**Background**
A survey firm maps the beds of quarry lakes, lagoons and mine ponds. Crews now work from rowing boats, close to unstable banks. The firm wants a small radio-controlled, electric catamaran survey boat for its own crews, who launch it by hand, service it and carry it from site to site by car. It needs 12 a year.

**Goals**
- Survey at 2.5 knots for 4 hours; turn on the spot.
- Obey the pilot at 300 m.
- Carry 6 kg of survey gear.
- Hold the sounder's face at least 100 mm under water, return it to the same depth after each lift, and lift it clear for landing. Its mounting holds 100 N along the lift.
- Keep the antenna at a fixed offset from the sounder, under 350 mm in plan.
- Stay afloat with one hull flooded.
- Warn the pilot of a leak or a low battery.
- Stop all propulsion with one control on board.

**Constraints**
- At most 1.55 m long, 1.5 m wide and 50 kg, ready to launch.
- Comes apart without tools into loads under 20 kg and 0.5 m wide.
- Two people may carry it by any two corners.
- Floats in 0.3 m of fresh water, with weed and grit; decks reach 50 °C in the sun.
- Survey unit: watertight case, 242 × 270 × 127 mm without aerial and plugs, 9 to 30 V, 10 W.
- GNSS antenna: 185 mm across, with a 5/8-11 threaded socket.
- Sounder transducer: 50 mm across, 25 mm high, with a 21.5 mm spigot on top.
- The crews' action camera, on its usual pivot mount, must be able to be aimed.
- The crews' chargers serve 14.8 V lithium packs.

# The design

**What the water and the crew ask for**

Four cases size the boat: a four-hour survey, weed stopping a propeller, one hull flooded, and two people lifting by opposite corners. I allow 46 kg for the last two: 32 for the hulls, 6.4 for the bridge, 6 of gear, and about 1.6 for pole, knobs, camera and link cables.

**1. Steer with two propellers, without rudders**

One propeller with a rudder turns the boat only while pushing it ahead, so it can't turn on the spot. Two propellers, each 475 mm off the centreline, do so with one reversed. The price is that with one drive dead the boat can only circle. How the crew then fetches it is still to be settled with the firm.

**2. Weld the hulls from sheet**

A moulded hull needs moulds for 24 hulls a year, and metal bonded in wherever bridge and shaft load it. Laser-cut 5052 aluminium needs no moulds, stands up to gritty banks and takes welded fittings. The plating is 2 mm, the deck flange 3 mm. Two frames per hull stand under the flange's cross strips, where the bridge's load enters.

The deck is 4 mm white ASA on an EPDM gasket. Afloat, the water keeps the aluminium cool, so a deck 30 K warmer outgrows it by about 1.7 mm at the end screws (637 mm × 90 × 10⁻⁶ × 30). Round 9 mm holes would allow the M6 screws only 1.5 mm, so theirs are lengthwise slots, 9 × 11 mm, which allow 2.5 mm. The rivet nuts' heads stop the gasket at 2 mm.

**3. Make the bridge stiff in twist**

Lifted by opposite corners, half of 46 kg at about 0.55 m from the middle gives 124 N m between the hulls. A flat 294 × 4 mm plate has a torsion constant of only 6,300 mm⁴. Two 30 × 30 × 2 mm box beams add 88,000 mm⁴. Over their 560 mm the twist is then about 1.6° (124,000 × 560 / (26,000 × 94,000) = 0.028 rad). Tapered ribs close the beams' ends and lead the load toward the knobs. The welds at their tips, at an estimated 88 of 90 MPa, could give way at a jerk and drop the boat on someone's feet. Ribs and plate need more section there, to be worked out for a factor of 1.5 with the jerk counted in; the added weight comes off the flooded hull's reserve.

Two lattice arches above the plate carry the antenna and the upper clamp of the sounder pole.

Each foot is held by four M8 hand knobs. Their blind bosses reach up through gasket and deck, so the plate clamps on metal and no water passes the thread. At 3 N m a knob pulls about 1.9 kN, or 27 MPa on the boss's face.

**4. Fix the sounder and the antenna to one structure**

The transducer hangs on a 30 mm tube held by two U-bolts with wing nuts, 199 mm apart in height. At 0.5 N m per nut one U-bolt squeezes the tube with some 830 N; with friction of 0.15 on two faces it holds 250 N. A screw head landing on the saddle's ledge, or on the U-bolt level with it, repeats the depth however the pole is turned. Travel is 180 mm.

The antenna stands 286 mm behind the pole. Directly above it, the antenna would block the pole's lift and its lead. The survey software must therefore correct for this offset along the heading.

**5. Keep the motors dry and the propellers open**

Motors hung under water would sit in the weed and grit. Mine are inside, each driving 1:1 through a jaw coupling.

- **Power:** 0.45 N m at 3,000 rpm is 141 W. A survey should draw 135 W for the whole boat, so each motor runs at under half load.
- **Speed:** the 55 mm pitch advances 2.75 m/s without slip; 2.5 knots is 1.3 m/s.
- **Shaft:** 8 mm 316 stainless, 398 mm between the middles of bush and bearing. Its first whirling speed is about 5,900 rpm, twice the running speed.
- **Weed:** swept, sharp blades cut it. A duct would gather it. A shoe on the skeg runs 8 mm under the tips.
- **Jam:** a 1.6 mm brass pin through the 6 mm shaft end shears at about 2.8 N m (2 × 2.0 mm² × 232 MPa × 3 mm). That is above the motor's 1.2 N m peak and below the coupling's 5 N m rating. It is changed from outside.

**6. Keep weld distortion away from the bearings**

A stern tube welded into the hull would bow and pull shaft and motor out of line. So only a sleeve is welded. The stern tube slides into it on two lands, 17.7 mm in an 18 mm bore, and three O-rings squeezed 23%. One housing lines up tube, seal, ball bearing and motor. The motor mount has 1.5 mm of float and is screwed down last.

**7. One battery in each hull**

Four hours at 135 W takes 540 Wh. Two 14.8 V, 24 Ah packs hold 710 Wh; two of 15 Ah would hold only 444 Wh. Each pack's corners pass the 152 mm hatch with about 7 mm to spare, so it lifts out for charging.

Of the power, only the control supply crosses between the hulls, so either pack keeps radio and relays alive. The red button breaks the supply to both main relays. Pulling either plug of the forward link cable does the same. The receiver reports leaks and both pack voltages, with the alarm at 13.6 V.

**8. Float a flooded hull**

Foam fills 6.0 l and two 5 l air bags another 10 l. The hull's own solids displace an estimated 7.5 l. Together they carry about 23.5 kg against a 23 kg share. That is too little in hand for the bridge's added section and the propeller cages, so larger air bags or more foam must go in.

**How the pieces are made, at 12 boats a year**

- Sheet parts: laser-cut, then folded or rolled where needed. All folds are straight.
- Sleeve, cross beams and pole: sawn from stock sections.
- Shaft, stern tube, housing, retainer, bush, bosses and antenna stud: turned. Seats that must line up share a chucking where they can.
- Pole saddle and antenna block: milled.
- Control boxes and coupling guards: printed in nylon powder, with no tooling.
- Gaskets and lead seals: cut from EPDM foam; buoyancy blocks and chocks sawn.
- Circuit boards: FR4, with their parts soldered on, then varnished.
- Bought: motors, couplings, propellers, seals, bearings, packs, controllers, radio, hatches, connectors, knobs and fasteners.
- Hulls and bridge are powder coated after welding, with the sleeve's bore masked.

**Leads**

Most leads run in one loom clipped under the frames. They enter the control box through a split foam seal, plugs and all. Slack loops let the deck lift 160 mm while still connected. Two cables cross the bridge through the lattice, and the three kinds of deck connector are keyed differently.

**Assembly and service**

1. Weld sleeve, skeg, trays, bracket and frames to the bottom; add sides, transom and flange; test for leaks and coat.
2. Build the drive on the bench, slide it in from inside, then fit pin and propeller.
3. Fit foam, air bags, control box and speed controller.
4. Plug in the deck's leads, close the box and screw the deck down.
5. Set both hulls on their chocks and knob the welded bridge to them; strap on the case; fit pole and antenna. The camera goes on the starboard fore hatch, on thumb-screwed pivots.

A hull without the bridge won't stand by itself, and its 16 kg can roll onto a hand. Four foam chocks therefore come with each boat, two for each hull, to stand under the ends of the bridge's foot. Each is 260 mm wide and cut to the bottom's 140° vee, with the vee's floor 140 mm up, so that the skeg, 124 mm deep, hangs clear. They stay ashore and aren't drawn.

For a new seal or bearing, take off the bridge, lift the deck, draw the motor off and free coupling hub, collar and circlip through the housing's window. With propeller and bearing pulled off, the shaft comes out aft.

**Check against the brief**

| Target | Verdict |
|---|---|
| 1.55 × 1.5 m | Met: 1.40 × 1.33 m |
| 50 kg | To be tested: 46 kg estimated, without cages and added section |
| Loads under 20 kg, 0.5 m wide, no tools | Widths met: hull 376 mm, bridge 436 mm; hull about 16 kg, to be weighed |
| 6 kg of gear | Carried on the bridge; to be tested |
| Carrying by two corners | Not met: welds at the rib tips, at an estimated 88 of 90 MPa, have too little in hand for a jerk; a corner lift is to be tested once they have more section |
| 2.5 knots | To be tested |
| 4 hours | To be tested: 4.9 hours by calculation (355 Wh / 72.5 W) for the starboard pack, which also feeds the survey unit; the alarm comes sooner |
| Turning on the spot | To be tested |
| Radio at 300 m | To be tested; the aerial stands above deck |
| Sounder 100 mm deep, same depth each time, lifts clear | About 135 mm down and 45 mm clear, from the estimated waterline; the screw head repeats the depth; to be tested |
| Mounting holds 100 N | Met by calculation: 250 N per U-bolt |
| Antenna offset | Met: 286 mm, limit 350 mm |
| 0.3 m of water | About 0.22 m estimated; to be tested, as are blades, bush and seal in weed and grit |
| One hull flooded | Not shown: only 0.5 kg in hand; to be tested once buoyancy is added |
| Warnings, single stop | Provided; to be tested |
| 50 °C decks | To be tested: 1.7 mm of growth in the slots' 2.5 mm of clearance leaves 0.8 mm for scatter |
| Case, antenna, transducer, camera, chargers | Met: 127 mm case under arches 164 mm above the plate, fed at 14.8 V; 5/8-11 stud; 21.5 mm spigot in a 22 mm bore; camera on its own pivots; 14.8 V lithium packs |

One more weak spot remains. The propellers are unguarded, so the red button must be pressed before anyone handles the boat. Each needs a cage that keeps fingers off the blades. The spacing of its bars, and a fixing that still lets the propeller and its pin be changed from outside, have to be worked out; its loss of thrust and the weed it gathers have to be tested.

The model that follows has neither the cages, nor the added section in ribs and plate, nor the added buoyancy; all three must be made before release.

design.py (build123d, millimetres) builds the pieces and their assembly, and ends with product, the parts list, where each made piece names the folder of its shop programs. Its other words: bodies: what moves as one, the first standing still; joins: how the copies of a body hold; joints: a tree, each at 0 in the pose drawn; holds_by: the pair that keeps a setting, or hand, or load; stops: copies that meet at the end of a range; cables: drawn only; order: each copy with the way it comes from, and how far; show: about six seconds of the product at work; carries: the load of its use; yearly: how many are made in a year; spec: the ratings, loads, sizes and flows of such a product; drives: what moves each axis; tools: tool points with their payload; balances: it walks, flies, swims or balances. Part 1 of 3:

FILE: design.py
"""Twin-hull survey boat: two welded aluminium hulls, a lattice bridge, two propellers and an echo sounder.

x runs to port, y aft, z up. A hull's own frame lies on its centreline, with z = 0 on top of the deck.
"""
import functools
import math

from build123d import *


# ---------------------------------------------------------------- hulls
DECK = 324  # top of the decks above the skegs' heels
HULL_X = 475  # a hull's centreline from the boat's
STARBOARD, PORT = -1, 1
SKIN = 2  # hull plating
DECK_T, FLANGE_T, FITTING_T = 4, 3, 4
GASKET_T, GASKET_SET = 3, 2  # free, and squeezed down to the rivet nuts' heads on their seals
FLANGE_TOP = -DECK_T - GASKET_SET
SHEER = FLANGE_TOP - FLANGE_T
FLARE = 15
DEADRISE, KEEL, KEEL_R = 20, -198, 6  # vee bottom, inside
ROOT_GAP = 0.04  # at the welded seams
# Outlines: half width, y where the bow's arc starts, y of the tip, y where the stern's arc starts, y and half width of the end
SHEER_PLAN = (172, -262, -681, 290, 685, 80)
FLANGE_PLAN = (186, -265, -697, 290, 695, 95)
DECK_PLAN = (179, -258, -680, 320, 662, 72)
OPENING_PLAN = (144, -255, -612, 325, 619, 50)
FLANGE_CORNERS, DECK_CORNERS, OPENING_CORNERS = (5, 6), (12, 25), (20, 20)  # radii at tip and end
TRANSOM_Y = SHEER_PLAN[4]
TRIM_PLAN, TRIM_LIP_PLAN, TRIM_CORNERS, TRIM_WALL = (188, -265, -700, 290, 697, 96.5), (181, -265, -690, 290, 690, 91.5), (7, 8), 2
FRAME_YS, FRAME_ARCH, FRAME_HOLE, FRAME_HOLE_AT = (-120, 228), (120, -30), 56, (100, -65)
SCREW_ROWS = [(0, -637), (40, -590), (73, -541), (102, -492), (127, -433), (144, -374), (154, -315), (157, -255), (157, -196),
              (157, -53), (157, 8), (157, 68), (157, 129), (157, 190),
              (157, 296), (155, 354), (149, 414), (137, 473), (119, 530), (93, 584), (61, 636), (0, 636)]
WHIP_AT = SCREW_ROWS[18]  # the control aerial takes this screw's place on the port hull
KNOB_YS, KNOB_OUT, KNOB_IN = (-137, 245), 89, -150
STRIP_W = 40  # the flange's cross strips under the bridge
RIVET_NUT_D, RIVET_NUT_HEAD, RIVET_NUT_L = 9, 13, 21
BOSS_D, BOSS_H, BOSS_SPIGOT, BOSS_THREAD, BOSS_DRILLED = 20, 18, 14, 17, 22
BOSS_TOP = -SHEER  # through flange, gasket and deck: the bridge is clamped on metal
KNOB_WASHER = (18, 2)
WASHER_D, WASHER_T = 20, 1.5
CLEAR = {3: 3.4, 4: 4.5, 5: 5.5, 6: 6.6, 8: 9}  # clearance holes by thread
DECK_HOLE, DECK_RUN, BOSS_HOLE = 9, 2, 17  # room for the plastic deck's growth in the sun and for the weldments' scatter; the screws' holes are drawn out lengthwise by the run
HATCH_YS, HATCH_D, HATCH_H, HATCH_SPIGOT, HATCH_BORE, HATCH_DEEP = (-294, 408), 207, 6, 166, 152, 18  # spigot, bore and depth
HATCH_PCD, HATCH_SCREWS, LID_D, LID_SEAT, LID_TURN = 188, 6, 163, 1, -27
O_RING = (155, 2.5)
CLEAT_X, CLEAT_Y, CLEAT_LEGS, CLEAT_L, CLEAT_H = 132, 68, 76, 165, 37
LINK_X, LINK_YS, PAYLOAD_PLUG = -103, (-2, 116), (-111, 312)  # deck connectors; x counts outboard
INSERTS = {"loop": (4, 0), "link": (6, 45), "payload": (2, 90)}  # their poles and the bearing of their key: no plug fits another's socket
VENT_AT, VENT_D, VENT_HEAD, VENT_WAY = (-KNOB_OUT, KNOB_YS[0]), 12, 18, 21  # the breather's head lies among the screws in the bridge's foot
DRAIN_Z, DRAIN_D, BUNG_D = KEEL + 16, 16, 12  # in the transom, under water
CONNECTOR_D, PLUG_TOP, SOCKET_DEEP = 20, 31, 16  # thread and depth
STOP_AT, STOP_D, STOP_COLLAR, STOP_TOP, STOP_TRAVEL, STOP_DEEP = (95, 298), 22, 9, 30, 4, 47  # thread, travel and depth

# ---------------------------------------------------------------- drive line, measured forward along the shaft from the propeller
PROP_AT, SHAFT_SLOPE = (0, 640, -257), 12
PROP_D, PROP_PITCH, BLADES, HUB_D, HUB_HALF = 90, 55, 3, 16, 12
BLADE_ROWS = [(6, 15, 0, 2.6), (16, 22, 6, 2.2), (26, 27, 18, 1.8), (36, 23, 34, 1.4), (PROP_D / 2 - 0.5, 7, 54, 0.8)]  # radius, chord, sweep, thickness
SHAFT_D, SHAFT_PLAY, SHAFT_ENDS, SHAFT_THREAD_END, FLAT_DEPTH = 8, 0.05, (-22, 444), -8, 0.5
JOURNAL_D, JOURNAL_PLAY, SHOULDER_CHAMFER = 6, 0.02, 0.3  # both ends are stepped down: propeller and bearing each stand against a shoulder
SEAL_LEAD = (0.4, 1.5)  # depth and length of the lead-in over which a new seal's lip passes
PIN_D, PIN_HOLE, PIN_L, PIN_AT, PIN_FREE = 1.6, 1.7, 12, 7, 0.5  # the brass pin lies loose, carries only torque, and shears at 2.8 N m
PROP_FLOAT = 0.2  # the locknut doesn't clamp the hub, which would defeat the shear pin
COLLAR_D, COLLAR_L = 12, 8  # DIN 705
BUSH_D, BUSH_PRESS, BUSH_L, BUSH_FLANGE, BUSH_FLANGE_T = 12, 0.09, 14, 15.5, 2
BUSH_BORE = 8.15  # it closes by 0.1 when pressed in and wet
SLEEVE_D, SLEEVE_BORE, SLEEVE_ENDS, SLEEVE_LEAD = 24, 18, (44, 358), (0.8, 2)  # only the sleeve is welded, on a mandrel; lead-ins for the O-rings
TUBE_D, TUBE_BORE, TUBE_ENDS, TUBE_THREAD, TUBE_PILOT, TUBE_PILOT_L, PILOT_PLAY = 16, 10, (16, 392), 17, 14, 10, 0.04
LAND_D, LANDS, LAND_LEAD = 17.7, ((45, 64), (343, 357)), 1.5  # two lands centre the stern tube; the waist between them clears the sleeve's bow
TUBE_RING, RING_GROOVE, RINGS_AT = (13, 3), (13.4, 4), (51, 58, 350)  # O-rings, squeezed 23%; root and width of their grooves; two seal aft of the welds, one keeps the bilge out
WATER_HOLE, WATER_AT = 3, 38  # wets the bush, and takes a tommy bar when the shaft is out
HOUSING_NOSE, HOUSING_NOSE_L, HOUSING_D, HOUSING_FLANGE, HOUSING_FLANGE_T = 26, 22, 32, 58, 5
HOUSING_SOCKET, SOCKET_THREAD, SOCKET_CORE = 26, 17, 20  # depths of floor, thread and core hole
NIPPLE_AT, NIPPLE_D, WEEP_D = 398, 6, 2.5  # the relief valve stands beside the nipple; what passes the seal drains aft of the bearing
SEAL_D, SEAL_W = 16, 7
RETAINER_L, RETAINER_WEB, RETAINER_RIM, RETAINER_PLAY, RETAINER_HOLES = 5, 1.2, (18, 20.5), 0.1, (6, 2)  # count and size of its drains
BEARING_D, BEARING_W, BEARING_AT, BEARING_PRESS = 22, 7, 417, 0.005  # ball bearing 636, on k5 and in H7, takes the thrust both ways
CIRCLIP_T, CIRCLIP_GROOVE, CIRCLIP_SLOT = 1, 23, 1.1  # DIN 472
WINDOW_ENDS, WINDOW_SILL = (426.5, 456), 5  # the housing is open above: circlip, collar and coupling are in sight and in reach
GUARD_WALL, GUARD_LAP, GUARD_PLAY, GUARD_BARB, GUARD_RIB = 2.4, 1.5, 0.2, 1.5, 2  # the clip that covers the window
COUPLING_D, COUPLING_L, COUPLING_HUB, JAW_ROOT, JAW_GAP = 20, 30, 10, 10, 1
MOTOR_FACE, MOTOR_D, MOTOR_L, MOTOR_SCREWS, MOTOR_SHAFT, MOTOR_SHAFT_L = 470, 60, 105, 45, 8, 16
MOTOR_PILOT = BEARING_D  # one bore centres bearing and motor
MOUNT_R, MOUNT_EAR, MOUNT_SCREWS, MOUNT_FLOAT, MOUNT_WASHER = 23, 11, 88, 1.5, (15, 1.2)  # the float takes up the weldment's scatter
BRACKET_W, BRACKET_TOP, BRACKET_NOTCH = 130, 14, (58, 19)
SKEG_SEAM, WEB_SEAM, HEEL_YS, SHOE_H, SHOE_ROOT = (72, 285), (72, 200), (520, 675), 14, 606  # the heel runs on under the propeller as a shoe
HOUSING_AT = TUBE_ENDS[1] - HOUSING_SOCKET
HOUSING_L = MOTOR_FACE - HOUSING_AT
RETAINER_AT = BEARING_AT - RETAINER_L
SEAL_AT = RETAINER_AT - SEAL_W
WEEP_AT = BEARING_AT - (RETAINER_L - RETAINER_WEB) / 2
COLLAR_AT = BEARING_AT + BEARING_W + COLLAR_L / 2
COUPLING_AT = SHAFT_ENDS[1] + COUPLING_L / 2 - COUPLING_HUB
COUPLING_SCREWS_AT = [COUPLING_AT + k * (COUPLING_L - COUPLING_HUB) / 2 for k in (-1, 1)]
SHAFT_FLAT = (COLLAR_AT - 3, SHAFT_ENDS[1])
BRACKET_AT = MOTOR_FACE - HOUSING_FLANGE_T - SKIN
DRIVE = Location(PROP_AT, (90 - SHAFT_SLOPE, 0, 0))

# ---------------------------------------------------------------- inside the hulls
TRAY_W, TRAY_H, TRAY_R = 116, 25, 2
BATTERY_TRAY_L, BATTERY_Y = 110, HATCH_YS[1]  # the pack lifts straight out of the aft hatch, and trims the boat by the stern
CONTROL_TRAY_L, CONTROL_TRAY_Y = 230, -264  # under the fore hatch
PACK, PACK_SOCKET = (108, 90, 130), (-32, -12)
PACK_STOP_H, PACK_STOP_SLOT, PACK_STOP_GAP = 28, 16, 1.5  # the strap is looped through the stops
STRAP_W, STRAP_T, SLOT_W = 20, 1.2, 4
BOX, BOX_WALL, BOX_Y, BOX_EARS, BOX_SCREWS, BOX_LID_T = (100, 130, 72), 3, HATCH_YS[0], (50, 144), (88, 118), 8
BOX_POST, BOX_RIM, LID_SCREW_L = 7, 9, 16  # the lid is screwed down on posts, and is thick enough to keep the gasket squeezed between them
ENTRY, ENTRY_LIP = (76, 9, 6), 1.5  # the room for each half of the split seal through which the leads enter the aft wall
ENTRY_FREE, NOTCH_GRIP = (78, 12, 8), 0.75  # each half as it is cut, and a notch's share of its lead: the foam is squeezed by a quarter
BOARD, BOARD_R, BOARD_HOLES, BOARD_LIFT = (80, 110, 1.6), 3, (68, 96), 8
SOCKETS = {"battery": (-22, -40), "power": (-22, 4), "throttle": (-12, 26), "link": (1.5, 44), "leak": (3, 26), "loop": (16, 26),
           "stop": (21, 44), "payload": (20, -42), "receiver": (-19, 44)}  # on the board
ENTRIES = {"battery": (-31, 8), "power": (-19, 8), "throttle": (-9.5, 3), "link": (-1.5, 5), "leak": (6, 3), "loop": (13.5, 5),
           "stop": (23, 4), "payload": (23, 4), "aerial": (31, 2)}  # x and diameter of each lead; stop and aerial are to port, payload to starboard
CONTROLLER, CONTROLLER_Y, CONTROLLER_SCREWS = (66, 50, 30), -178, 80
RECEIVER, RECEIVER_AT = (13, 44, 26), (0, 38)  # y and z on the box's port wall
PROBE, PROBE_AT = (12, 24, 6), (9, 484)  # the leak probe lies beside the keel, aft, where the bilge gathers
LOOM_D, CLIP_WALL = 22, 1.2  # the leads run in one loom, clipped under the frames' beams
LOOM_Z = FRAME_ARCH[1] - 2 * CLIP_WALL - LOOM_D / 2
MID_FOAM = (6, 124, 154, -36, -70)  # inner and outer x, length, y of its middle, top
SIDE_FOAM = (61, 117, 210, 339, -70)  # likewise, beside the pack
BAG_L, BAG_TOP, BAG_R, BAG_WALL, BAG_YS = 204, -30, 20, 0.5, (-385, 468)  # a tapered air bag in each end; y of the wide ends
BAG_ENDS = [(40, 112, 145), (12, 24, 64)]  # half widths at the bilge channel, the chine and the top
TRAY_Z = KEEL + (TRAY_R + SKIN) * (1 / math.cos(math.radians(DEADRISE)) - 1) + (TRAY_W / 2 - TRAY_R - SKIN) * math.tan(math.radians(DEADRISE)) + ROOT_GAP / 2
TRAY_TOP = TRAY_Z + SKIN
BOX_TOP = TRAY_TOP + BOX[2] + GASKET_SET + BOX_LID_T
ENTRY_Y, ENTRY_Z = BOX[1] / 2 - ENTRY_LIP - ENTRY[2] / 2, BOX[2] - ENTRY[1]
ENTRY_SUNK = (ENTRY_FREE[1] - ENTRY[1]) / 3  # floor, middle joint and gasket share the squeeze

# ---------------------------------------------------------------- bridge; z counts from the decks
BRIDGE_Y = sum(KNOB_YS) / 2
PLATE_T, PLATE_HALF, FOOT_L, FOOT_IN, FOOT_R = 4, 594, 436, 280, 20
SPAN_L, APRON_HALF, APRON_H, APRON_R = 294, 272, 40, 5
BEAM, BEAM_WALL, BEAM_R, BEAM_GAP, BEAM_DRAIN = 30, 2, 2, 4, (5, 12)  # a box section behind each apron takes the twist between the hulls; size of its drains, and their place from the ends
BEAM_Y = SPAN_L / 2 - PLATE_T - BEAM_GAP - BEAM / 2
RIB_H, RIB_HALF, RIB_TIP = 34, 175, 3  # a rib under each foot's edge closes both beams and leads on toward the inner knobs
FOOT_WINDOW, SPAN_WINDOW = (350, 553, 158), (152, 222, 186)  # from x, to x, length
CASE_WINDOW = (150, 180)  # drains the plate under the case
STRAP_X, STRAP_PITCH = 123, 78
ARCH_T, ARCH_GAP, ARCH_TOP = 4, 214, 267
ARCH_EDGE = [(193, ARCH_TOP), (362, 196), (555, PLATE_T), (414, PLATE_T), (316, 101), (152, 168)]
WINDOW_R = 9
BEAD_X, BEAD_L, BEAD_LEG = 480, 120, 6  # the fillet weld along the outside of each arch's foot
CROWN_WINDOW = [(-40, 245), (40, 245), (0, 199)]  # centres of the corners
ARCH_WINDOWS = [[(43, 193), (116, 193), (78, 240)], [(117, 245), (160, 245), (150, 208)], [(196, 242), (234, 228), (177, 192)],
                [(208, 166), (267, 205), (291, 134)], [(309, 195), (337, 184), (326, 153)], [(366, 164), (406, 119), (345, 115)],
                [(371, 84), (425, 86), (409, 45)], [(455, 69), (499, 27), (436, 27)]]
TIE_W, TIE_T = 98, 3
TIE_WINDOWS = [[(-82, -24), (-82, 26), (-44, 26)], [(-47, -26), (47, -26), (0, 22)], [(82, -24), (82, 26), (44, 26)]]
TIE_WINDOW_R = 7
TIES = [(408, 147, 45), (114, 219, 53)]  # x and z of the middle, slope
ARCH_YS = (BRIDGE_Y - ARCH_GAP / 2 - ARCH_T / 2, BRIDGE_Y + ARCH_GAP / 2 + ARCH_T / 2)

# ---------------------------------------------------------------- payload
POLE_D, POLE_WALL, POLE_TOP, POLE_TRAVEL, POLE_EYE = 30, 4, 360, 180, (5, 14)  # wall and travel
POLE_Y = BRIDGE_Y - SPAN_L / 2 - POLE_D / 2
POLE_FOOT = PLATE_T - APRON_H - POLE_TRAVEL  # fully down, the transducer clears the ground between heels and forefeet
POLE_CHAMFER = 1  # at the top, where the lead leaves and a hand lifts it
POLE_SET_SCREWS = 10  # above the foot
U_BOLT_D, U_BOLT_ZS, U_BOLT_LEG = 6, (-20, 179), 65
SPACER_D, SPACER_L = 12, 35  # they pass through the fore beam, so that the lower wing nuts clamp the apron
U_BOLT_PITCH = POLE_D + U_BOLT_D
SADDLE_W, SADDLE_H, SADDLE_L, SADDLE_R, SADDLE_THREAD = 29, 18, 42, 15.5, 14
SADDLE_LEDGE = 13  # level with the U-bolt's top, so that the depth repeats however the pole is turned
STOP_SCREW_Z = U_BOLT_ZS[1] + U_BOLT_D / 2 + 7 / 2  # its head rests on the ledge
TRANSDUCER_D, TRANSDUCER_H = 50, 25
BLOCK_W, BLOCK_H, BLOCK_R, BLOCK_SCREWS, BLOCK_SCREW_DROP, BLOCK_THREAD, STUD_OFF = 28, 28, 12, 18, 6.5, 9, 13
STUD_AF, STUD_H, STUD_THREAD, STUD_FOOT, STUD_L = 22, 17, 15.875, 10, 15  # 5/8-11 UNC survey thread
ANTENNA_D, ANTENNA_H, ANTENNA_RIM, ANTENNA_RIBS, ANTENNA_NUB = 185, 72, 44, 8, 141  # the nub's bearing
ANTENNA_SOCKET = Rot(0, 0, 27) * Pos(0, -62, 18) * Rot(90 + 25, 0, 0)  # turned to port, pointing down
ANTENNA_Y = ARCH_YS[1] + ARCH_T / 2 + STUD_OFF
CASE, CASE_RIM, CASE_SEAM, CASE_RIM_H, CASE_WALL = (190, 244, 127), (214, 270), 82, 14, 4
CASE_PORTS_AFT = [(79, 35), (58, 48), (35, 50), (17, 33), (-4, 48), (-26, 36), (-56, 40)]
CASE_PORT_FORE, AERIAL_AT, AERIAL_TOP, BEEPER_AT, PORT_L = (70, 33), (-63, 36), 232, (-25, 38), 14
DUST_CAPS = [(-61, -103, -38), (57, 211, -22), (-38, 211, -18), (-12, 211, 14)]
CAMERA_AT, CAMERA_TURN, CAMERA_LEAN, CAMERA_TILT, CAMERA = (57, 35), 45, 10, 24, (66, 30, 56)
FINGER, KNUCKLE_R, FIRST_PIVOT, LINK_L, CAMERA_RISE = 3, 7.5, 21, 32, 11
TIE_MOUNT, TIE_MOUNT_R = 24, 66
LEAD_TIE, LEAD_TIE_BAR = (-249, 134.5, 22), 11.5  # x, z and slope of the aft arch's bar that the supply lead is tied to; its width

UP = (Align.CENTER, Align.CENTER, Align.MIN)
DOWN = (Align.CENTER, Align.CENTER, Align.MAX)


def sin(a):
    return math.sin(math.radians(a))


def cos(a):
    return math.cos(math.radians(a))


def tan(a):
    return math.tan(math.radians(a))


def pairs(x, y):
    """The four corners of a centred pattern."""
    return [(i * x / 2, j * y / 2) for j in (-1, 1) for i in (-1, 1)]


def on_shaft(s, up=0):
    """A point of the drive line in the hull's frame."""
    return (DRIVE * Pos(0, up, s)).position


def bottom_z(x):
    """Height of the bottom's inner face."""
    return KEEL + abs(x) * tan(DEADRISE)


def screw_holes():
    """The flange's M6 holes; x counts outboard."""
    return sorted({(side * x, y) for x, y in SCREW_ROWS for side in (1, -1)}) + [(-x, y) for x, y in KNOB_HOLES if (-x, y) != VENT_AT]


KNOB_HOLES = [(x, y) for x in (KNOB_OUT, KNOB_IN) for y in KNOB_YS]
CLEAT_HOLES = [(CLEAT_X, CLEAT_Y + k * CLEAT_LEGS / 2) for k in (-1, 1)]
HATCH_HOLES = [(HATCH_PCD / 2 * cos(k * 360 / HATCH_SCREWS), y + HATCH_PCD / 2 * sin(k * 360 / HATCH_SCREWS)) for y in HATCH_YS for k in range(HATCH_SCREWS)]
BOX_HOLES = [(x, BOX_Y + y) for x, y in pairs(*BOX_EARS)]
CONTROLLER_HOLES = [(k * CONTROLLER_SCREWS / 2, CONTROLLER_Y) for k in (-1, 1)]


def connector_holes(side):
    return [(LINK_X, y) for y in LINK_YS] + ([PAYLOAD_PLUG] if side == STARBOARD else [])


# ================================================================ shared sketches
def plan(sizes, corners=None, across=1.0):
    """A boat-shaped outline: a pointed bow, parallel sides and a narrowed square end."""
    half, fore, tip, aft, end, end_half = sizes
    half, end_half = half * across, end_half * across
    with BuildSketch() as outline:
        with BuildLine():
            Line((half, fore), (half, aft))
            TangentArc((half, fore), (0, tip), tangent=(0, -1))
            TangentArc((half, aft), (end_half, end), tangent=(0, 1))
            mirror(about=Plane.YZ)
            Line((-end_half, end), (end_half, end))
        make_face()
        if corners:
            fillet(outline.vertices().group_by(Axis.Y)[-1], corners[1])
            fillet(outline.vertices().sort_by(Axis.Y)[0], corners[0])
    return outline.sketch


def openings():
    """The three openings of flange and gasket, between the cross strips and round the cleat's pad."""
    with BuildSketch() as holes:
        add(plan(OPENING_PLAN, OPENING_CORNERS))
        with Locations(*[(0, y) for y in KNOB_YS]):
            Rectangle(2 * FLANGE_PLAN[0], STRIP_W, mode=Mode.SUBTRACT)
        fillet([v for v in holes.vertices() if any(abs(abs(v.Y - y) - STRIP_W / 2) < 0.01 for y in KNOB_YS)], 8)
        with Locations((CLEAT_X + 10, CLEAT_Y)):
            RectangleRounded(48, CLEAT_LEGS + 30, 10, mode=Mode.SUBTRACT)
    return holes.sketch


def window(centres, radius):
    """A lattice window: a triangle with round corners."""
    with BuildSketch() as hole:
        (ax, ay), (bx, by), (cx, cy) = centres
        Polygon(*(centres if (bx - ax) * (cy - ay) > (by - ay) * (cx - ax) else centres[::-1]), align=None)
        offset(amount=radius)
    return hole.sketch


def turned(*outline):
    """A solid of revolution about z from (radius, z) corners."""
    with BuildPart() as body:
        with BuildSketch(Plane.XZ):
            Polygon(*outline, align=None)
        revolve(axis=Axis.Z)
    return body.part


def hexagon(across, z, height):
    with BuildPart() as body:
        with BuildSketch(Plane.XY.offset(z)):
            RegularPolygon(across / 2, 6, major_radius=False)
        extrude(amount=height)
    return body.part


# ================================================================ welded hull
SIDE_PLANE = Plane((0, 0, SHEER), x_dir=(cos(FLARE), 0, -sin(FLARE)), z_dir=(sin(FLARE), 0, cos(FLARE)))  # z along the rolls


@functools.cache
def hull_room():
    """The inside of the plating: two flared, rolled sides on a vee bottom."""
    reach = FLANGE_PLAN[0]
    with BuildPart() as side:
        with BuildSketch(SIDE_PLANE):
            add(plan(SHEER_PLAN, across=cos(FLARE)))
        extrude(amount=-1.5 * KEEL, both=True)
    with BuildPart() as room:
        with BuildSketch(Plane.XZ) as vee:
            Polygon((0, KEEL), (reach, bottom_z(reach)), (reach, SHEER), (-reach, SHEER), (-reach, bottom_z(reach)), align=None)
            fillet(vee.vertices().sort_by(Axis.Y)[0], KEEL_R)
        extrude(amount=FLANGE_PLAN[4], both=True)
        add(side.part, mode=Mode.INTERSECT)
        add(side.part.mirror(Plane.YZ), mode=Mode.INTERSECT)
    return room.part


@functools.cache
def make_hull_side_left():
    skin = [f for f in hull_room().faces() if abs(f.normal_at().dot(SIDE_PLANE.z_dir)) < 1e-3 and f.normal_at().X > 0.3]
    with BuildPart() as side:
        add(Solid.thicken(Shell(skin), SKIN))
    return side.part


def make_hull_side_right():
    with BuildPart() as side:
        add(make_hull_side_left())
        mirror(about=Plane.YZ, mode=Mode.REPLACE)
    return side.part


def make_hull_bottom():
    with BuildPart() as tube_way:
        with BuildSketch(Plane(DRIVE)):
            with Locations((0, SKIN / 2)):
                SlotCenterToCenter(SKIN, SLEEVE_D + 0.4, rotation=90)
        extrude(amount=SLEEVE_ENDS[1])
    skin = Shell([f for f in hull_room().faces() if f.normal_at().Z < -0.9]) - tube_way.part
    with BuildPart() as bottom:
        for face in skin.faces():
            if face.geom_type == GeomType.PLANE:
                extrude(face, amount=SKIN)
            else:
                add(Solid.thicken(face, SKIN))  # the keel's bend
    return bottom.part


def make_transom():
    with BuildPart() as transom:
        extrude(hull_room().faces().sort_by(Axis.Y)[-1], amount=SKIN)
        with Locations(Location((0, TRANSOM_Y + SKIN, DRAIN_Z), (-90, 0, 0))):
            Hole(DRAIN_D / 2 + 0.25)
    return transom.part


def make_frame():
    top = SHEER_PLAN[0] - ROOT_GAP
    chine = (top - (SHEER - KEEL) * tan(FLARE)) / (1 - tan(FLARE) * tan(DEADRISE))
    with BuildPart() as frame:
        with BuildSketch() as outline:
            Polygon((0, KEEL), (chine, bottom_z(chine)), (top, SHEER), (-top, SHEER), (-chine, bottom_z(chine)), align=None)
            chamfer([v for v in outline.vertices() if abs(v.X) > 1], 8)  # snipes clear the long seams
            with Locations((0, FRAME_ARCH[1])):
                RectangleRounded(FRAME_ARCH[0], -KEEL + 50, 25, align=(Align.CENTER, Align.MAX), mode=Mode.SUBTRACT)
            with Locations(*[(k * FRAME_HOLE_AT[0], FRAME_HOLE_AT[1]) for k in (-1, 1)]):
                Circle(FRAME_HOLE / 2, mode=Mode.SUBTRACT)
        extrude(amount=SKIN / 2, both=True)
    return frame.part


def make_deck_flange():
    """Turned over, it serves the other hull."""
    with BuildPart() as flange:
        with BuildSketch():
            add(plan(FLANGE_PLAN, FLANGE_CORNERS))
            add(openings(), mode=Mode.SUBTRACT)
            with Locations(*screw_holes(), *CLEAT_HOLES):
                Circle(RIVET_NUT_D / 2, mode=Mode.SUBTRACT)
            with Locations(*KNOB_HOLES):
                Circle(BOSS_SPIGOT / 2 + 0.15, mode=Mode.SUBTRACT)
            with Locations(VENT_AT):
                Circle(VENT_WAY / 2, mode=Mode.SUBTRACT)
        extrude(amount=FLANGE_T / 2, both=True)
    return flange.part


def make_knob_boss():  # blind, so that no water passes the knob
    with BuildPart() as boss:
        Cylinder(BOSS_D / 2, BOSS_H, align=DOWN)
        Cylinder(BOSS_SPIGOT / 2, BOSS_TOP, align=UP)
        chamfer(boss.edges().sort_by(Axis.Z)[-1], 0.5)
        with Locations((0, 0, BOSS_TOP)):
            Hole(4, BOSS_THREAD)
            Hole(6.8 / 2, BOSS_DRILLED)
    return boss.part


def make_stern_sleeve():
    length, bore, (depth, run) = SLEEVE_ENDS[1] - SLEEVE_ENDS[0], SLEEVE_BORE / 2, SLEEVE_LEAD
    return turned((bore + depth, 0), (SLEEVE_D / 2, 0), (SLEEVE_D / 2, length), (bore + depth, length), (bore, length - run), (bore, run))


def make_skeg():  # under the sleeve; drawn in y and z
    aft, fore = (on_shaft(s, -SLEEVE_D / 2 - ROOT_GAP) for s in SKEG_SEAM)
    with BuildPart() as skeg:
        with BuildSketch() as outline:
            Polygon((aft.Y, aft.Z), (fore.Y, fore.Z), (fore.Y, fore.Z - 4), (HEEL_YS[0], -DECK), (HEEL_YS[1], -DECK),
                    (HEEL_YS[1], SHOE_H - DECK), (SHOE_ROOT, SHOE_H - DECK), align=None)
            fillet([v for v in outline.vertices() if v.Y < SHOE_H - DECK + 1], 6)
        extrude(amount=FITTING_T / 2, both=True)
    return skeg.part


def make_skeg_web():  # between keel and sleeve; drawn in y and z
    keel = KEEL + KEEL_R / cos(DEADRISE) - KEEL_R - SKIN - ROOT_GAP
    aft, fore = (on_shaft(s, SLEEVE_D / 2 + ROOT_GAP) for s in WEB_SEAM)
    with BuildPart() as web:
        with BuildSketch():
            Polygon((fore.Y, fore.Z), (aft.Y, aft.Z), (aft.Y, keel), (fore.Y, keel), align=None)
        extrude(amount=FITTING_T / 2, both=True)
    return web.part


def make_motor_bracket():  # square to the shaft, which is its origin
    apex = (KEEL + ROOT_GAP - on_shaft(BRACKET_AT - FITTING_T).Z) / cos(SHAFT_SLOPE)
    half = BRACKET_W / 2
    foot = apex + half * tan(DEADRISE) / cos(SHAFT_SLOPE)
    with BuildPart() as bracket:
        with BuildSketch() as outline:
            Polygon((0, apex), (half, foot), (half, BRACKET_TOP), (-half, BRACKET_TOP), (-half, foot), align=None)
            with Locations((0, -BRACKET_NOTCH[1])):
                RectangleRounded(BRACKET_NOTCH[0], MOTOR_D, 12, align=(Align.CENTER, Align.MIN), mode=Mode.SUBTRACT)
            fillet(outline.vertices().group_by(Axis.Y)[-1], 5)
            with Locations((0, apex)):
                Circle(8, mode=Mode.SUBTRACT)  # limber hole
            with GridLocations(MOUNT_SCREWS, 0, 2, 1):
                Circle(6.4 / 2, mode=Mode.SUBTRACT)  # for M5 clinch nuts
        extrude(amount=-FITTING_T)
    return bracket.part


def channel(length):
    """A tray with two upturned edges; its bends lie on the vee bottom."""
    with BuildPart() as tray:
        with BuildSketch(Plane.XZ):
            RectangleRounded(TRAY_W, 2 * TRAY_H, TRAY_R + SKIN, align=(Align.CENTER, Align.MIN))
            with Locations((0, SKIN)):
                RectangleRounded(TRAY_W - 2 * SKIN, 2 * TRAY_H, TRAY_R, align=(Align.CENTER, Align.MIN), mode=Mode.SUBTRACT)
            Rectangle(TRAY_W, TRAY_H, align=(Align.CENTER, Align.MIN), mode=Mode.INTERSECT)
        extrude(amount=length / 2, both=True)
    return tray.part


def make_battery_tray():
    with BuildPart() as tray:
        add(channel(BATTERY_TRAY_L))
        with Locations((0, 0, SKIN)):
            Hole(25)  # drain
    return tray.part


def make_battery_stop():
    with BuildPart() as stop:
        with BuildSketch() as outline:
            Rectangle(TRAY_W / 2, PACK_STOP_H, align=(Align.CENTER, Align.MIN))
            fillet(outline.vertices().group_by(Axis.Y)[-1], 8)
            with Locations((0, PACK_STOP_SLOT)):
                SlotCenterToCenter(STRAP_W + 2, SLOT_W, mode=Mode.SUBTRACT)
        extrude(amount=SKIN / 2, both=True)
    return stop.part


def make_control_tray():
    with BuildPart() as tray:
        add(channel(CONTROL_TRAY_L))
        with Locations(*[(x, y - CONTROL_TRAY_Y, SKIN) for x, y in BOX_HOLES + CONTROLLER_HOLES]):
            Hole(5.4 / 2)  # for M4 clinch nuts
        with Locations(*[(0, BOX_Y - CONTROL_TRAY_Y + k * BOX[1] / 4, SKIN) for k in (-1, 1)]):
            Hole(25)  # drains
    return tray.part


# ================================================================ decks
def deck(side):
    def here(holes):
        return [(side * x, y) for x, y in holes]

    with BuildPart() as sheet:
        with BuildSketch():
            add(plan(DECK_PLAN, DECK_CORNERS))
            with Locations(*here(screw_holes() + CLEAT_HOLES)):
                SlotCenterToCenter(DECK_RUN, DECK_HOLE, rotation=90, mode=Mode.SUBTRACT)
            for holes, d in ((here(KNOB_HOLES), BOSS_HOLE), (here([VENT_AT]), VENT_D + 0.3), (HATCH_HOLES, CLEAR[4]),
                             ([(0, y) for y in HATCH_YS], HATCH_SPIGOT + 1), (here(connector_holes(side)), CONNECTOR_D + 0.5)):
                with Locations(*holes):
                    Circle(d / 2, mode=Mode.SUBTRACT)
            if side == PORT:
                with Locations(STOP_AT):
                    Circle(STOP_D / 2 + 0.15, mode=Mode.SUBTRACT)
        extrude(amount=-DECK_T)
    return sheet.part


def make_port_deck():
    return deck(PORT)


def make_starboard_deck():
    return deck(STARBOARD)


def make_deck_gasket():  # closed-cell EPDM; turned over, it serves the other hull
    with BuildPart() as gasket:
        with BuildSketch():
            add(plan(DECK_PLAN, DECK_CORNERS))
            add(openings(), mode=Mode.SUBTRACT)
            with Locations(*screw_holes(), *CLEAT_HOLES):
                Circle(RIVET_NUT_HEAD / 2 + 0.25, mode=Mode.SUBTRACT)
            with Locations(*KNOB_HOLES):
                Circle(BOSS_SPIGOT / 2 + 0.25, mode=Mode.SUBTRACT)
            with Locations(VENT_AT):
                Circle(VENT_WAY / 2, mode=Mode.SUBTRACT)
        extrude(amount=GASKET_T / 2, both=True)
    return gasket.part


def make_edge_trim():
    with BuildPart() as trim:
        with BuildSketch():
            add(plan(TRIM_PLAN, TRIM_CORNERS))
        extrude(amount=FLANGE_T / 2 + TRIM_WALL, both=True)
        fillet(trim.edges().group_by(Axis.Z)[0] + trim.edges().group_by(Axis.Z)[-1], TRIM_WALL)
        with BuildSketch():
            add(plan(FLANGE_PLAN, FLANGE_CORNERS))
        extrude(amount=FLANGE_T / 2, both=True, mode=Mode.SUBTRACT)
        with BuildSketch():
            add(plan(TRIM_LIP_PLAN))
        extrude(amount=FLANGE_T + TRIM_WALL, both=True, mode=Mode.SUBTRACT)
    return trim.part


def make_hatch_ring():
    groove = (O_RING[0] + O_RING[1]) / 2
    with BuildPart() as ring:
        Cylinder(HATCH_D / 2, HATCH_H, align=UP)
        fillet(ring.edges().sort_by(Axis.Z)[-1], 4)
        Cylinder(HATCH_SPIGOT / 2, HATCH_DEEP, align=DOWN)
        with Locations((0, 0, HATCH_H)):
            CounterBoreHole(HATCH_BORE / 2, LID_D / 2 + 0.5, HATCH_H - LID_SEAT)
            with PolarLocations(HATCH_PCD / 2, HATCH_SCREWS):
                CounterSinkHole(CLEAR[4] / 2, 4.5, counter_sink_angle=90)
        add(turned((groove - 1.6, LID_SEAT - 2), (groove + 1.6, LID_SEAT - 2), (groove + 1.6, LID_SEAT), (groove - 1.6, LID_SEAT)), mode=Mode.SUBTRACT)
    return ring.part


def make_hatch_lid():
    with BuildPart() as lid:
        with Locations((0, 0, LID_SEAT)):
            Cylinder(LID_D / 2, HATCH_H - LID_SEAT, align=UP)
            chamfer(lid.edges().sort_by(Axis.Z)[-1], 0.6)
            Cylinder(HATCH_BORE / 2, HATCH_DEEP - 2, align=DOWN)  # the threaded plug is a ribbed moulding
        with BuildSketch(Plane.XY.offset(HATCH_H)):  # finger pockets
            with GridLocations(72, 0, 2, 1):
                RectangleRounded(24, 24, 4)
        extrude(amount=-14, mode=Mode.SUBTRACT)
    return lid.part


def make_hatch_o_ring():
    with BuildPart() as ring:
        Torus((O_RING[0] + O_RING[1]) / 2, O_RING[1] / 2)
    return ring.part


def make_cleat():
    with BuildPart() as cleat:
        for y, half, thick in ((-CLEAT_L / 2, 4.5, 3), (-CLEAT_LEGS / 2 - 10, 8.5, 5), (CLEAT_LEGS / 2 + 10, 8.5, 5), (CLEAT_L / 2, 4.5, 3)):
            with BuildSketch(Plane.XZ.offset(y)):
                with Locations((0, CLEAT_H - thick)):
                    RectangleRounded(2 * half, 2 * thick, 0.6 * thick)
        loft(ruled=True)
        with BuildSketch():
            SlotCenterToCenter(CLEAT_LEGS + 6, 23, rotation=90)
        extrude(amount=5, taper=15)
        with GridLocations(0, CLEAT_LEGS, 1, 2):
            Cylinder(7.5, CLEAT_H - 6, align=UP)
            with Locations((0, 0, CLEAT_H)):
                CounterSinkHole(CLEAR[6] / 2, 6.72, counter_sink_angle=90)
    return cleat.part


def make_hand_knob():
    seat = KNOB_WASHER[1]
    with BuildPart() as knob:
        with BuildSketch(Plane.XZ):
            with BuildLine():
                Polyline((0, 24), (0, seat), (8, seat), (8, 9))
                RadiusArc((8, 9), (12, 13), 4)
                Polyline((12, 13), (19, 14), (21, 17))
                RadiusArc((21, 17), (0, 24), -35)
            make_face()
        revolve(axis=Axis.Z)
        with PolarLocations(36, 3):
            Cylinder(19, 24, align=UP, mode=Mode.SUBTRACT)
        with Locations((0, 0, seat)):
            Cylinder(4, 20, align=DOWN)
    return knob.part


def make_knob_washer():  # DIN 6796, drawn flattened
    with BuildPart() as washer:
        Cylinder(KNOB_WASHER[0] / 2, KNOB_WASHER[1], align=UP)
        Hole(4.2)
    return washer.part


def contacts(use, play):
    """A plug's pins and key, hanging from the socket's face."""
    poles, key = INSERTS[use]
    with BuildPart() as pins:
        with Locations((0, 0, 13)):
            with PolarLocations(3, poles):
                Cylinder(0.8 + play, 6 + play, align=DOWN)
            with PolarLocations(6.3, 1, key):
                Box(2 + 2 * play, 2.5 + 2 * play, 7 + play, align=DOWN)
    return pins.part


def deck_socket(use):
    with BuildPart() as socket:
        add(hexagon(24, 0, 4))
        Cylinder(CONNECTOR_D / 2, SOCKET_DEEP, align=DOWN)
        Cylinder(9, 13, align=UP)
        add(contacts(use, 0.1), mode=Mode.SUBTRACT)
        with Locations((0, 0, -SOCKET_DEEP)):
            Cylinder(5, 4, align=UP, mode=Mode.SUBTRACT)
    return socket.part


def make_socket_nut():
    with BuildPart() as nut:
        add(hexagon(24, -3.5, 3.5))
        Hole(CONNECTOR_D / 2)
    return nut.part


def deck_plug(use):
    with BuildPart() as plug:
        add(turned((9, 5), (11.5, 5), (12, 5.5), (12, 16), (10, 17), (10, 27), (7.5, PLUG_TOP), (5.7, PLUG_TOP), (5.7, 24), (0, 24), (0, 13), (9, 13)))
        add(hexagon(22, 19, 7))
        add(contacts(use, 0))
        with Locations((0, 0, PLUG_TOP)):
            Hole(5.7, 7)
    return plug.part


def make_breather():
    with BuildPart() as vent:
        Cylinder(VENT_HEAD / 2, 6, align=UP)
        fillet(vent.edges().sort_by(Axis.Z)[-1], 2.5)
        Cylinder(VENT_D / 2, 10, align=DOWN)
        Cylinder(3.5, 10, align=DOWN, mode=Mode.SUBTRACT)  # closed by the membrane
        with Locations((0, 0, 3.2)):
            with PolarLocations(VENT_HEAD / 2, 6):
                Box(5, 3, 1.2, align=UP, mode=Mode.SUBTRACT)
    return vent.part


def panel_nut(d, across):
    with BuildPart() as nut:
        add(hexagon(across, -4, 4))
        Hole(d / 2)
    return nut.part


def make_drain_socket():
    with BuildPart() as socket:
        Cylinder(13, 2.5, align=UP)
        chamfer(socket.edges().sort_by(Axis.Z)[-1], 1)
        Cylinder(DRAIN_D / 2, 9, align=DOWN)
        Hole(BUNG_D / 2)
    return socket.part


def make_drain_bung():
    with BuildPart() as bung:
        Cylinder(BUNG_D / 2, 10, align=DOWN)
        Cylinder(9, 2, align=UP)
        Box(16, 3, 7, align=UP)
    return bung.part


def make_stop_body():
    with BuildPart() as body:
        Cylinder(14, STOP_COLLAR, align=UP)
        chamfer(body.edges().sort_by(Axis.Z)[-1], 1)
        Cylinder(STOP_D / 2, 13, align=DOWN)
        with Locations((0, 0, STOP_COLLAR)):
            Hole(9.1, 2 * STOP_TRAVEL)
    return body.part


def make_stop_head():
    low = STOP_COLLAR + STOP_TRAVEL
    with BuildPart() as head:
        add(turned((0, STOP_COLLAR - 3), (9, STOP_COLLAR - 3), (9, low), (14, low), (14.5, STOP_TOP - 8), (19.5, STOP_TOP - 6), (19.5, STOP_TOP - 3), (14, STOP_TOP - 1), (0, STOP_TOP)))
    return head.part


def make_stop_nut():
    with BuildPart() as nut:
        Cylinder(14.5, 6, align=DOWN)
        with PolarLocations(14.5, 12):
            Cylinder(1.4, 6, align=DOWN, mode=Mode.SUBTRACT)
        Hole(STOP_D / 2)
    return nut.part


def make_stop_contacts():
    with BuildPart() as contacts:
        with Locations((0, 0, -13)):
            Box(29, 29, 6, align=DOWN)
            Box(20, 38, STOP_DEEP - 13, align=DOWN)
    return contacts.part


WHIP_TIP = (54, 29, 68)


def make_whip_aerial():
    root = Vector(0, 0, 2)
    with BuildPart() as aerial:
        add(turned((0, -24), (3, -24), (3, 0), (WASHER_D / 2, 0), (WASHER_D / 2, WASHER_T), (5, WASHER_T), (2.5, 4), (0, 4)))
        with BuildSketch(Plane(root, z_dir=Vector(WHIP_TIP) - root)):
            Circle(0.8)
        extrude(amount=(Vector(WHIP_TIP) - root).length)
    return aerial.part


# ================================================================ drive line
def make_shaft():
    r = (SHAFT_D - SHAFT_PLAY) / 2
    with BuildPart() as shaft:
        add(turned((0, HUB_HALF), (r - SHOULDER_CHAMFER, HUB_HALF), (r, HUB_HALF + SHOULDER_CHAMFER), (r, BEARING_AT - SEAL_LEAD[1]), (r - SEAL_LEAD[0], BEARING_AT), (0, BEARING_AT)))
        with Locations((0, 0, SHAFT_ENDS[0])):
            Cylinder((JOURNAL_D - JOURNAL_PLAY) / 2, SHAFT_ENDS[1] - SHAFT_ENDS[0], align=UP)
            Cylinder(JOURNAL_D / 2, SHAFT_THREAD_END - SHAFT_ENDS[0], align=UP)  # M6
        with Locations((0, 0, BEARING_AT)):
            Cylinder((JOURNAL_D + BEARING_PRESS) / 2, BEARING_W, align=UP)
        chamfer([shaft.edges().filter_by(GeomType.CIRCLE).sort_by(Axis.Z)[k] for k in (0, -1)], 0.7)
        with Locations((0, JOURNAL_D / 2 - FLAT_DEPTH, SHAFT_FLAT[0])):
            Box(JOURNAL_D, 2, SHAFT_FLAT[1] - SHAFT_FLAT[0], align=(Align.CENTER, Align.MIN, Align.MIN), mode=Mode.SUBTRACT)
        with Locations((0, 0, PIN_AT)):
            Cylinder(PIN_HOLE / 2, 2 * SHAFT_D, rotation=(90, 0, 0), mode=Mode.SUBTRACT)
    return shaft.part


def make_stern_tube():
    """It slides into the sleeve on its lands and O-rings. Its pilot centres the housing, and its end seats on the socket's floor."""
    length = TUBE_ENDS[1] - TUBE_ENDS[0]
    with BuildPart() as tube:
        Cylinder(TUBE_D / 2, length - TUBE_PILOT_L, align=UP)
        chamfer(tube.edges().sort_by(Axis.Z)[-1], 1)
        Cylinder((TUBE_PILOT - PILOT_PLAY) / 2, length, align=UP)
        chamfer(tube.edges().sort_by(Axis.Z)[-1], 0.5)
        with Locations((0, 0, length - TUBE_PILOT_L - TUBE_THREAD - 1.5)):  # thread relief
            Cylinder(TUBE_D / 2, 3, mode=Mode.SUBTRACT)
            Cylinder(TUBE_D / 2 - 1.1, 3)
        for start, end in [(a - TUBE_ENDS[0], b - TUBE_ENDS[0]) for a, b in LANDS]:
            add(turned((0, start), (TUBE_D / 2, start), (LAND_D / 2, start + LAND_LEAD), (LAND_D / 2, end - LAND_LEAD), (TUBE_D / 2, end), (0, end)))
        with Locations(*[(0, 0, s - TUBE_ENDS[0]) for s in RINGS_AT]):
            Cylinder(LAND_D / 2, RING_GROOVE[1], mode=Mode.SUBTRACT)
            Cylinder(RING_GROOVE[0] / 2, RING_GROOVE[1])
        with Locations((0, 0, WATER_AT - TUBE_ENDS[0])):
            Cylinder(WATER_HOLE / 2, 2 * TUBE_D, rotation=(0, 90, 0), mode=Mode.SUBTRACT)
        Cylinder(TUBE_BORE / 2, length, align=UP, mode=Mode.SUBTRACT)
        Cylinder(BUSH_D / 2, BUSH_L + 2, align=UP, mode=Mode.SUBTRACT)
        chamfer(tube.edges().group_by(Axis.Z)[0], 0.5)
    return tube.part


def make_tube_o_ring():
    with BuildPart() as ring:
        Torus(sum(TUBE_RING) / 2, TUBE_RING[1] / 2)
    return ring.part


def make_shaft_bush():
    """The flange's underside is z = 0."""
    with BuildPart() as bush:
        Cylinder((BUSH_D + BUSH_PRESS) / 2, BUSH_L, align=DOWN)
        chamfer(bush.edges().sort_by(Axis.Z)[0], 0.5)
        Cylinder(BUSH_FLANGE / 2, BUSH_FLANGE_T, align=UP)
        Hole(BUSH_BORE / 2)
    return bush.part

def make_seal_housing():
    """It holds stern tube, seal, bearing and motor in line."""
    nose, body, rim, back = HOUSING_NOSE / 2, HOUSING_D / 2, HOUSING_FLANGE / 2, HOUSING_L - HOUSING_FLANGE_T
    seal, retainer, bearing = (s - HOUSING_AT for s in (SEAL_AT, RETAINER_AT, BEARING_AT))
    with BuildPart() as housing:
        add(turned((0, 0), (nose - 0.5, 0), (nose, 0.5), (nose, HOUSING_NOSE_L), (body, HOUSING_NOSE_L + body - nose), (body, back), (rim, back), (rim, HOUSING_L), (0, HOUSING_L)))
        for d, depth in ((TUBE_D, SOCKET_THREAD), (TUBE_D - 1.5, SOCKET_CORE), (TUBE_PILOT, HOUSING_SOCKET), (TUBE_BORE, HOUSING_L)):  # M16 x 1.5 for the stern tube
            Cylinder(d / 2, depth, align=UP, mode=Mode.SUBTRACT)
        with Locations((0, 0, HOUSING_L)):
            CounterBoreHole(SEAL_D / 2, BEARING_D / 2, HOUSING_L - retainer, HOUSING_L - seal)
        chamfer([housing.edges().filter_by_position(Axis.Z, z - 0.1, z + 0.1).sort_by(SortBy.RADIUS)[0] for z in (retainer, HOUSING_L)], 0.5)
        with Locations((0, 0, bearing + BEARING_W)):
            Cylinder(CIRCLIP_GROOVE / 2, CIRCLIP_SLOT, align=UP, mode=Mode.SUBTRACT)
        for s, d, turn in ((NIPPLE_AT, NIPPLE_D, (-90, 0, 0)), (NIPPLE_AT, NIPPLE_D, (0, 90, 0)), (WEEP_AT, WEEP_D, (90, 0, 0))):  # nipple, relief valve, weep
            with Locations((0, 0, s - HOUSING_AT)):
                Cylinder(d / 2, HOUSING_D, rotation=turn, align=UP, mode=Mode.SUBTRACT)
        with Locations((0, WINDOW_SILL, WINDOW_ENDS[0] - HOUSING_AT)):
            Box(HOUSING_D, body, WINDOW_ENDS[1] - WINDOW_ENDS[0], align=(Align.CENTER, Align.MIN, Align.MIN), mode=Mode.SUBTRACT)
        with Locations((0, 0, HOUSING_L)):
            with GridLocations(MOTOR_SCREWS, 0, 2, 1):
                Hole(CLEAR[5] / 2, HOUSING_FLANGE_T)
    return housing.part


def make_seal_retainer():
    """Its web backs the seal and its rim meets the bearing's outer ring; its holes drain to the weep however it is turned."""
    bore, (inner, outer), r = TUBE_BORE / 2, (d / 2 for d in RETAINER_RIM), (BEARING_D - RETAINER_PLAY) / 2
    with BuildPart() as retainer:
        add(turned((bore, 0), (r - 0.3, 0), (r, 0.3), (r, RETAINER_WEB), (outer, RETAINER_WEB), (outer, RETAINER_L), (inner, RETAINER_L), (inner, RETAINER_WEB), (bore, RETAINER_WEB)))
        with Locations((0, 0, WEEP_AT - RETAINER_AT)):
            with PolarLocations(0, RETAINER_HOLES[0], 90):
                Cylinder(RETAINER_HOLES[1] / 2, r, rotation=(0, 90, 0), align=UP, mode=Mode.SUBTRACT)
    return retainer.part


def make_coupling_guard():
    """It snaps over the housing and keeps fingers and leads off the coupling; two ribs locate it in the window, whose middle is z = 0."""
    bore, mouth, half = (HOUSING_D + GUARD_PLAY) / 2, HOUSING_D / 2 - GUARD_BARB, (WINDOW_ENDS[1] - WINDOW_ENDS[0]) / 2
    tip = -math.sqrt(bore ** 2 - mouth ** 2)
    with BuildPart() as guard:
        with BuildSketch():
            Circle(bore + GUARD_WALL)
            Circle(bore, mode=Mode.SUBTRACT)
            Polygon((mouth, tip), (-mouth, tip), (-mouth - bore, tip - bore), (mouth + bore, tip - bore), align=None, mode=Mode.SUBTRACT)  # with its lead-ins
        extrude(amount=half + GUARD_LAP, both=True)
        with BuildSketch(*[Plane.XY.offset(k * (half - 2 * GUARD_PLAY - GUARD_RIB / 2)) for k in (-1, 1)]):
            Circle(bore)
            Circle(bore - GUARD_RIB, mode=Mode.SUBTRACT)
            with Locations((0, WINDOW_SILL + 2 * GUARD_PLAY)):
                Rectangle(2 * bore, bore, align=(Align.CENTER, Align.MIN), mode=Mode.INTERSECT)
        extrude(amount=GUARD_RIB / 2, both=True)
    return guard.part


def make_motor_mount():
    """Stiff in its plane, it carries the motor's weight and torque; its thin ears give to a bracket that stands out of square."""
    lean = math.degrees(math.asin((MOUNT_R - MOUNT_EAR) / (MOUNT_SCREWS / 2)))
    flank = [(MOUNT_R * sin(lean), MOUNT_R * cos(lean)), (MOUNT_SCREWS / 2 + MOUNT_EAR * sin(lean), MOUNT_EAR * cos(lean))]
    with BuildPart() as mount:
        with BuildSketch():
            with BuildLine():
                CenterArc((0, 0), MOUNT_R, 90 - lean, 2 * lean)
                mirror(Line(*flank), about=Plane.YZ)
                mirror(about=Plane.XZ)
                mirror(CenterArc((MOUNT_SCREWS / 2, 0), MOUNT_EAR, lean - 90, 180 - 2 * lean), about=Plane.YZ)
            make_face()
            Circle(HOUSING_D / 2 + 0.25, mode=Mode.SUBTRACT)
            for pitch, d in ((MOTOR_SCREWS, CLEAR[5]), (MOUNT_SCREWS, 5 + 2 * MOUNT_FLOAT)):
                with GridLocations(pitch, 0, 2, 1):
                    Circle(d / 2, mode=Mode.SUBTRACT)
        extrude(amount=SKIN)
    return mount.part


BEARING_RACE = 10.6  # over the inner ring


def make_bearing_inner_ring():
    return turned((JOURNAL_D / 2, 0), (BEARING_RACE / 2, 0), (BEARING_RACE / 2, BEARING_W), (JOURNAL_D / 2, BEARING_W))


def make_bearing_outer_ring():
    """With its balls and its two sunk seals."""
    bore, land, r = BEARING_RACE / 2 + 0.03, BEARING_D / 2 - 2, BEARING_D / 2
    return turned((bore, 0.4), (land, 0.4), (land, 0), (r - 0.3, 0), (r, 0.3), (r, BEARING_W - 0.3), (r - 0.3, BEARING_W), (land, BEARING_W), (land, BEARING_W - 0.4), (bore, BEARING_W - 0.4))


def make_circlip():
    r = CIRCLIP_GROOVE / 2
    with BuildPart() as ring:
        with BuildSketch():
            Circle(r)
            with Locations((0, -0.5)):
                Circle(r - 2, mode=Mode.SUBTRACT)
            with Locations((-4.5, 3.3 - r), (4.5, 3.3 - r)):
                Circle(1.9)
                Circle(1, mode=Mode.SUBTRACT)  # for the pliers
            Rectangle(5.1, 2 * r, align=(Align.CENTER, Align.MAX), mode=Mode.SUBTRACT)
        extrude(amount=CIRCLIP_T)
    return ring.part


def make_shaft_seal():
    r, rim = SHAFT_D / 2, SEAL_D / 2
    return turned((r + 0.6, 0), (rim, 0), (rim, SEAL_W), (rim - 1.2, SEAL_W), (rim - 1.2, 1.6), (r + 1.6, 1.6), (r + 1.8, 6), (r + 0.6, 6), (r - 0.1, 4.8), (r + 0.6, 2.5))


def make_grease_nipple():
    """Its head leans toward +y, at the aft hatch."""
    with BuildPart() as nipple:
        Cylinder(NIPPLE_D / 2, 5.5, align=DOWN)
        add(hexagon(9, 0, 8))
        with Locations(Location((0, 0, 4.5), (-45, 0, 0))):
            add(turned((0, 0), (3, 0), (3, 5), (2.45, 6.4), (2.45, 7.8), (3.25, 8.8), (3.25, 9.9), (1.6, 12.5), (0, 12.5)))
    return nipple.part


def make_relief_valve():
    """Its sprung poppet lets spare grease out before the seal's lip is overloaded."""
    with BuildPart() as valve:
        Cylinder(NIPPLE_D / 2, 5.5, align=DOWN)
        add(hexagon(9, 0, 6))
        add(turned((0, 6), (3.5, 6), (3.5, 8), (4, 8.5), (4, 10), (3.5, 10.5), (0, 10.5)))
        with Locations((0, 0, -5.5)):
            Cylinder(2, 10, align=UP, mode=Mode.SUBTRACT)
    return valve.part


def make_shaft_collar():
    with BuildPart() as collar:
        Cylinder(COLLAR_D / 2, COLLAR_L)
        Hole(JOURNAL_D / 2)
        Cylinder(2, COLLAR_D / 2, rotation=(-90, 0, 0), align=UP, mode=Mode.SUBTRACT)
    return collar.part


def jaws(bearings):
    """A jaw coupling's jaws, an eighth of a turn each."""
    with BuildSketch() as sectors:
        for a in bearings:
            Polygon((0, 0), *[(COUPLING_D * cos(a + k), COUPLING_D * sin(a + k)) for k in (-22.5, 22.5)], align=None)
        Circle(COUPLING_D / 2, mode=Mode.INTERSECT)
        Circle(JAW_ROOT / 2, mode=Mode.SUBTRACT)
    return sectors.sketch


def jaw_hub(bore, bearings):
    """Its back is z = 0."""
    with BuildPart() as hub:
        Cylinder(COUPLING_D / 2, COUPLING_HUB, align=UP)
        chamfer(hub.edges().sort_by(Axis.Z)[0], 0.5)
        extrude(jaws(bearings), amount=COUPLING_L - COUPLING_HUB - JAW_GAP)
        Cylinder(bore / 2, COUPLING_HUB, align=UP, mode=Mode.SUBTRACT)
        with Locations((0, 0, COUPLING_HUB / 2)):
            Cylinder(2, COUPLING_D / 2, rotation=(-90, 0, 0), align=UP, mode=Mode.SUBTRACT)
    return hub.part


def make_coupling():
    return jaw_hub(JOURNAL_D, (90, 270))


def make_motor_hub():
    return jaw_hub(MOTOR_SHAFT, (0, 180))


def make_coupling_spider():
    with BuildPart() as spider:
        with BuildSketch():
            Circle(COUPLING_D / 2)
            add(jaws(range(0, 360, 90)), mode=Mode.SUBTRACT)
        extrude(amount=COUPLING_L / 2 - COUPLING_HUB - JAW_GAP, both=True)
    return spider.part


MOTOR_TERMINALS = (MOTOR_D / 2 + 6, MOTOR_L - 26)  # above the axis, and behind the face
ARMATURE = (38, 60)


def make_motor():
    with BuildPart() as motor:
        Cylinder(MOTOR_D / 2, MOTOR_L, align=UP)
        chamfer(motor.edges().filter_by(GeomType.CIRCLE), 1.5)
        Cylinder(MOTOR_PILOT / 2 - 0.01, 2.5, align=DOWN)
        with Locations((0, MOTOR_TERMINALS[0] - 2, MOTOR_TERMINALS[1])):
            Box(22, 16, 20, align=UP)
        Cylinder(MOTOR_SHAFT / 2 + 0.03, 2 * (MOTOR_L - 6), mode=Mode.SUBTRACT)
        with Locations((0, 0, MOTOR_L / 2)):
            Cylinder(ARMATURE[0] / 2 + 0.5, ARMATURE[1] + 2, mode=Mode.SUBTRACT)
        with GridLocations(MOTOR_SCREWS, 0, 2, 1):
            Cylinder(2.5, 11, align=UP, mode=Mode.SUBTRACT)
    return motor.part


def make_motor_rotor():
    with BuildPart() as rotor:
        with Locations((0, 0, -MOTOR_SHAFT_L)):
            Cylinder(MOTOR_SHAFT / 2, MOTOR_SHAFT_L + MOTOR_L - 7, align=UP)
            with Locations((0, MOTOR_SHAFT / 2 - FLAT_DEPTH, 0)):
                Box(MOTOR_SHAFT, 2, COUPLING_HUB + 2, align=(Align.CENTER, Align.MIN, Align.MIN), mode=Mode.SUBTRACT)
        with Locations((0, 0, MOTOR_L / 2)):
            Cylinder(ARMATURE[0] / 2, ARMATURE[1])
    return rotor.part


@functools.cache
def make_right_propeller():
    """Swept blades with sharp edges shed and cut weed."""
    with BuildPart() as blade:
        for radius, chord, sweep, thick in BLADE_ROWS:
            angle = math.degrees(math.atan(PROP_PITCH / (2 * math.pi * radius)))
            with BuildSketch(Plane(Rot(0, 0, -sweep) * Location((radius, 0, 2 - PROP_PITCH * sweep / 360), (0, 90, 90 + angle)))):
                with BuildLine():
                    SagittaArc((-chord / 2, 0), (chord / 2, 0), thick / 2)
                    SagittaArc((chord / 2, 0), (-chord / 2, 0), thick / 2)
                make_face()
        loft()
    with BuildPart() as propeller:
        Cylinder(HUB_D / 2, 2 * HUB_HALF)
        with PolarLocations(0, BLADES):
            add(blade.part)
        Hole(JOURNAL_D / 2)
        with Locations((0, 0, PIN_AT - PIN_D / 2 - PIN_FREE)):
            Box(PIN_D + 0.1, PIN_L + 0.5, HUB_HALF, align=UP, mode=Mode.SUBTRACT)  # the pocket that keeps the drive pin in
    return propeller.part


def make_left_propeller():
    with BuildPart() as propeller:
        add(make_right_propeller())
        mirror(about=Plane.YZ, mode=Mode.REPLACE)
    return propeller.part


# ================================================================ supply, controls and buoyancy
def block(size, radius):
    with BuildPart() as body:
        Box(*size, align=UP)
        fillet(body.edges(), radius)
    return body.part


PACK_NOSE, PACK_PINS, PACK_PLUG = (8, 16, 8), (3.5, 7.2), (18, 30, 14)  # XT60


def make_battery():
    with BuildPart() as pack:
        add(block(PACK, 4))
        with Locations((*PACK_SOCKET, PACK[2])):
            Box(PACK_NOSE[0] + 0.3, PACK_NOSE[1] + 0.3, PACK_NOSE[2] + 0.5, align=DOWN, mode=Mode.SUBTRACT)
            with Locations(*[(0, k * PACK_PINS[1] / 2, -PACK_NOSE[2]) for k in (-1, 1)]):
                Cylinder(PACK_PINS[0] / 2, 6, align=DOWN, mode=Mode.SUBTRACT)
        with Locations((-PACK_SOCKET[0], 0, PACK[2] - 2)):
            add(block((14, 28, 12), 2))  # the fuse's cap
        with Locations(*[(0, k * PACK[1] / 2, PACK[2] - 18) for k in (-1, 1)]):
            Box(60, 12, 16, mode=Mode.SUBTRACT)  # finger grips
    return pack.part


def make_battery_plug():
    with BuildPart() as plug:
        add(block(PACK_PLUG, 2))
        Box(*PACK_NOSE, align=DOWN)
        with Locations(*[(0, k * PACK_PINS[1] / 2, -PACK_NOSE[2]) for k in (-1, 1)]):
            Cylinder(PACK_PINS[0] / 2 + 0.02, 5.5, align=DOWN)  # split pins, which spring in their sockets
    return plug.part
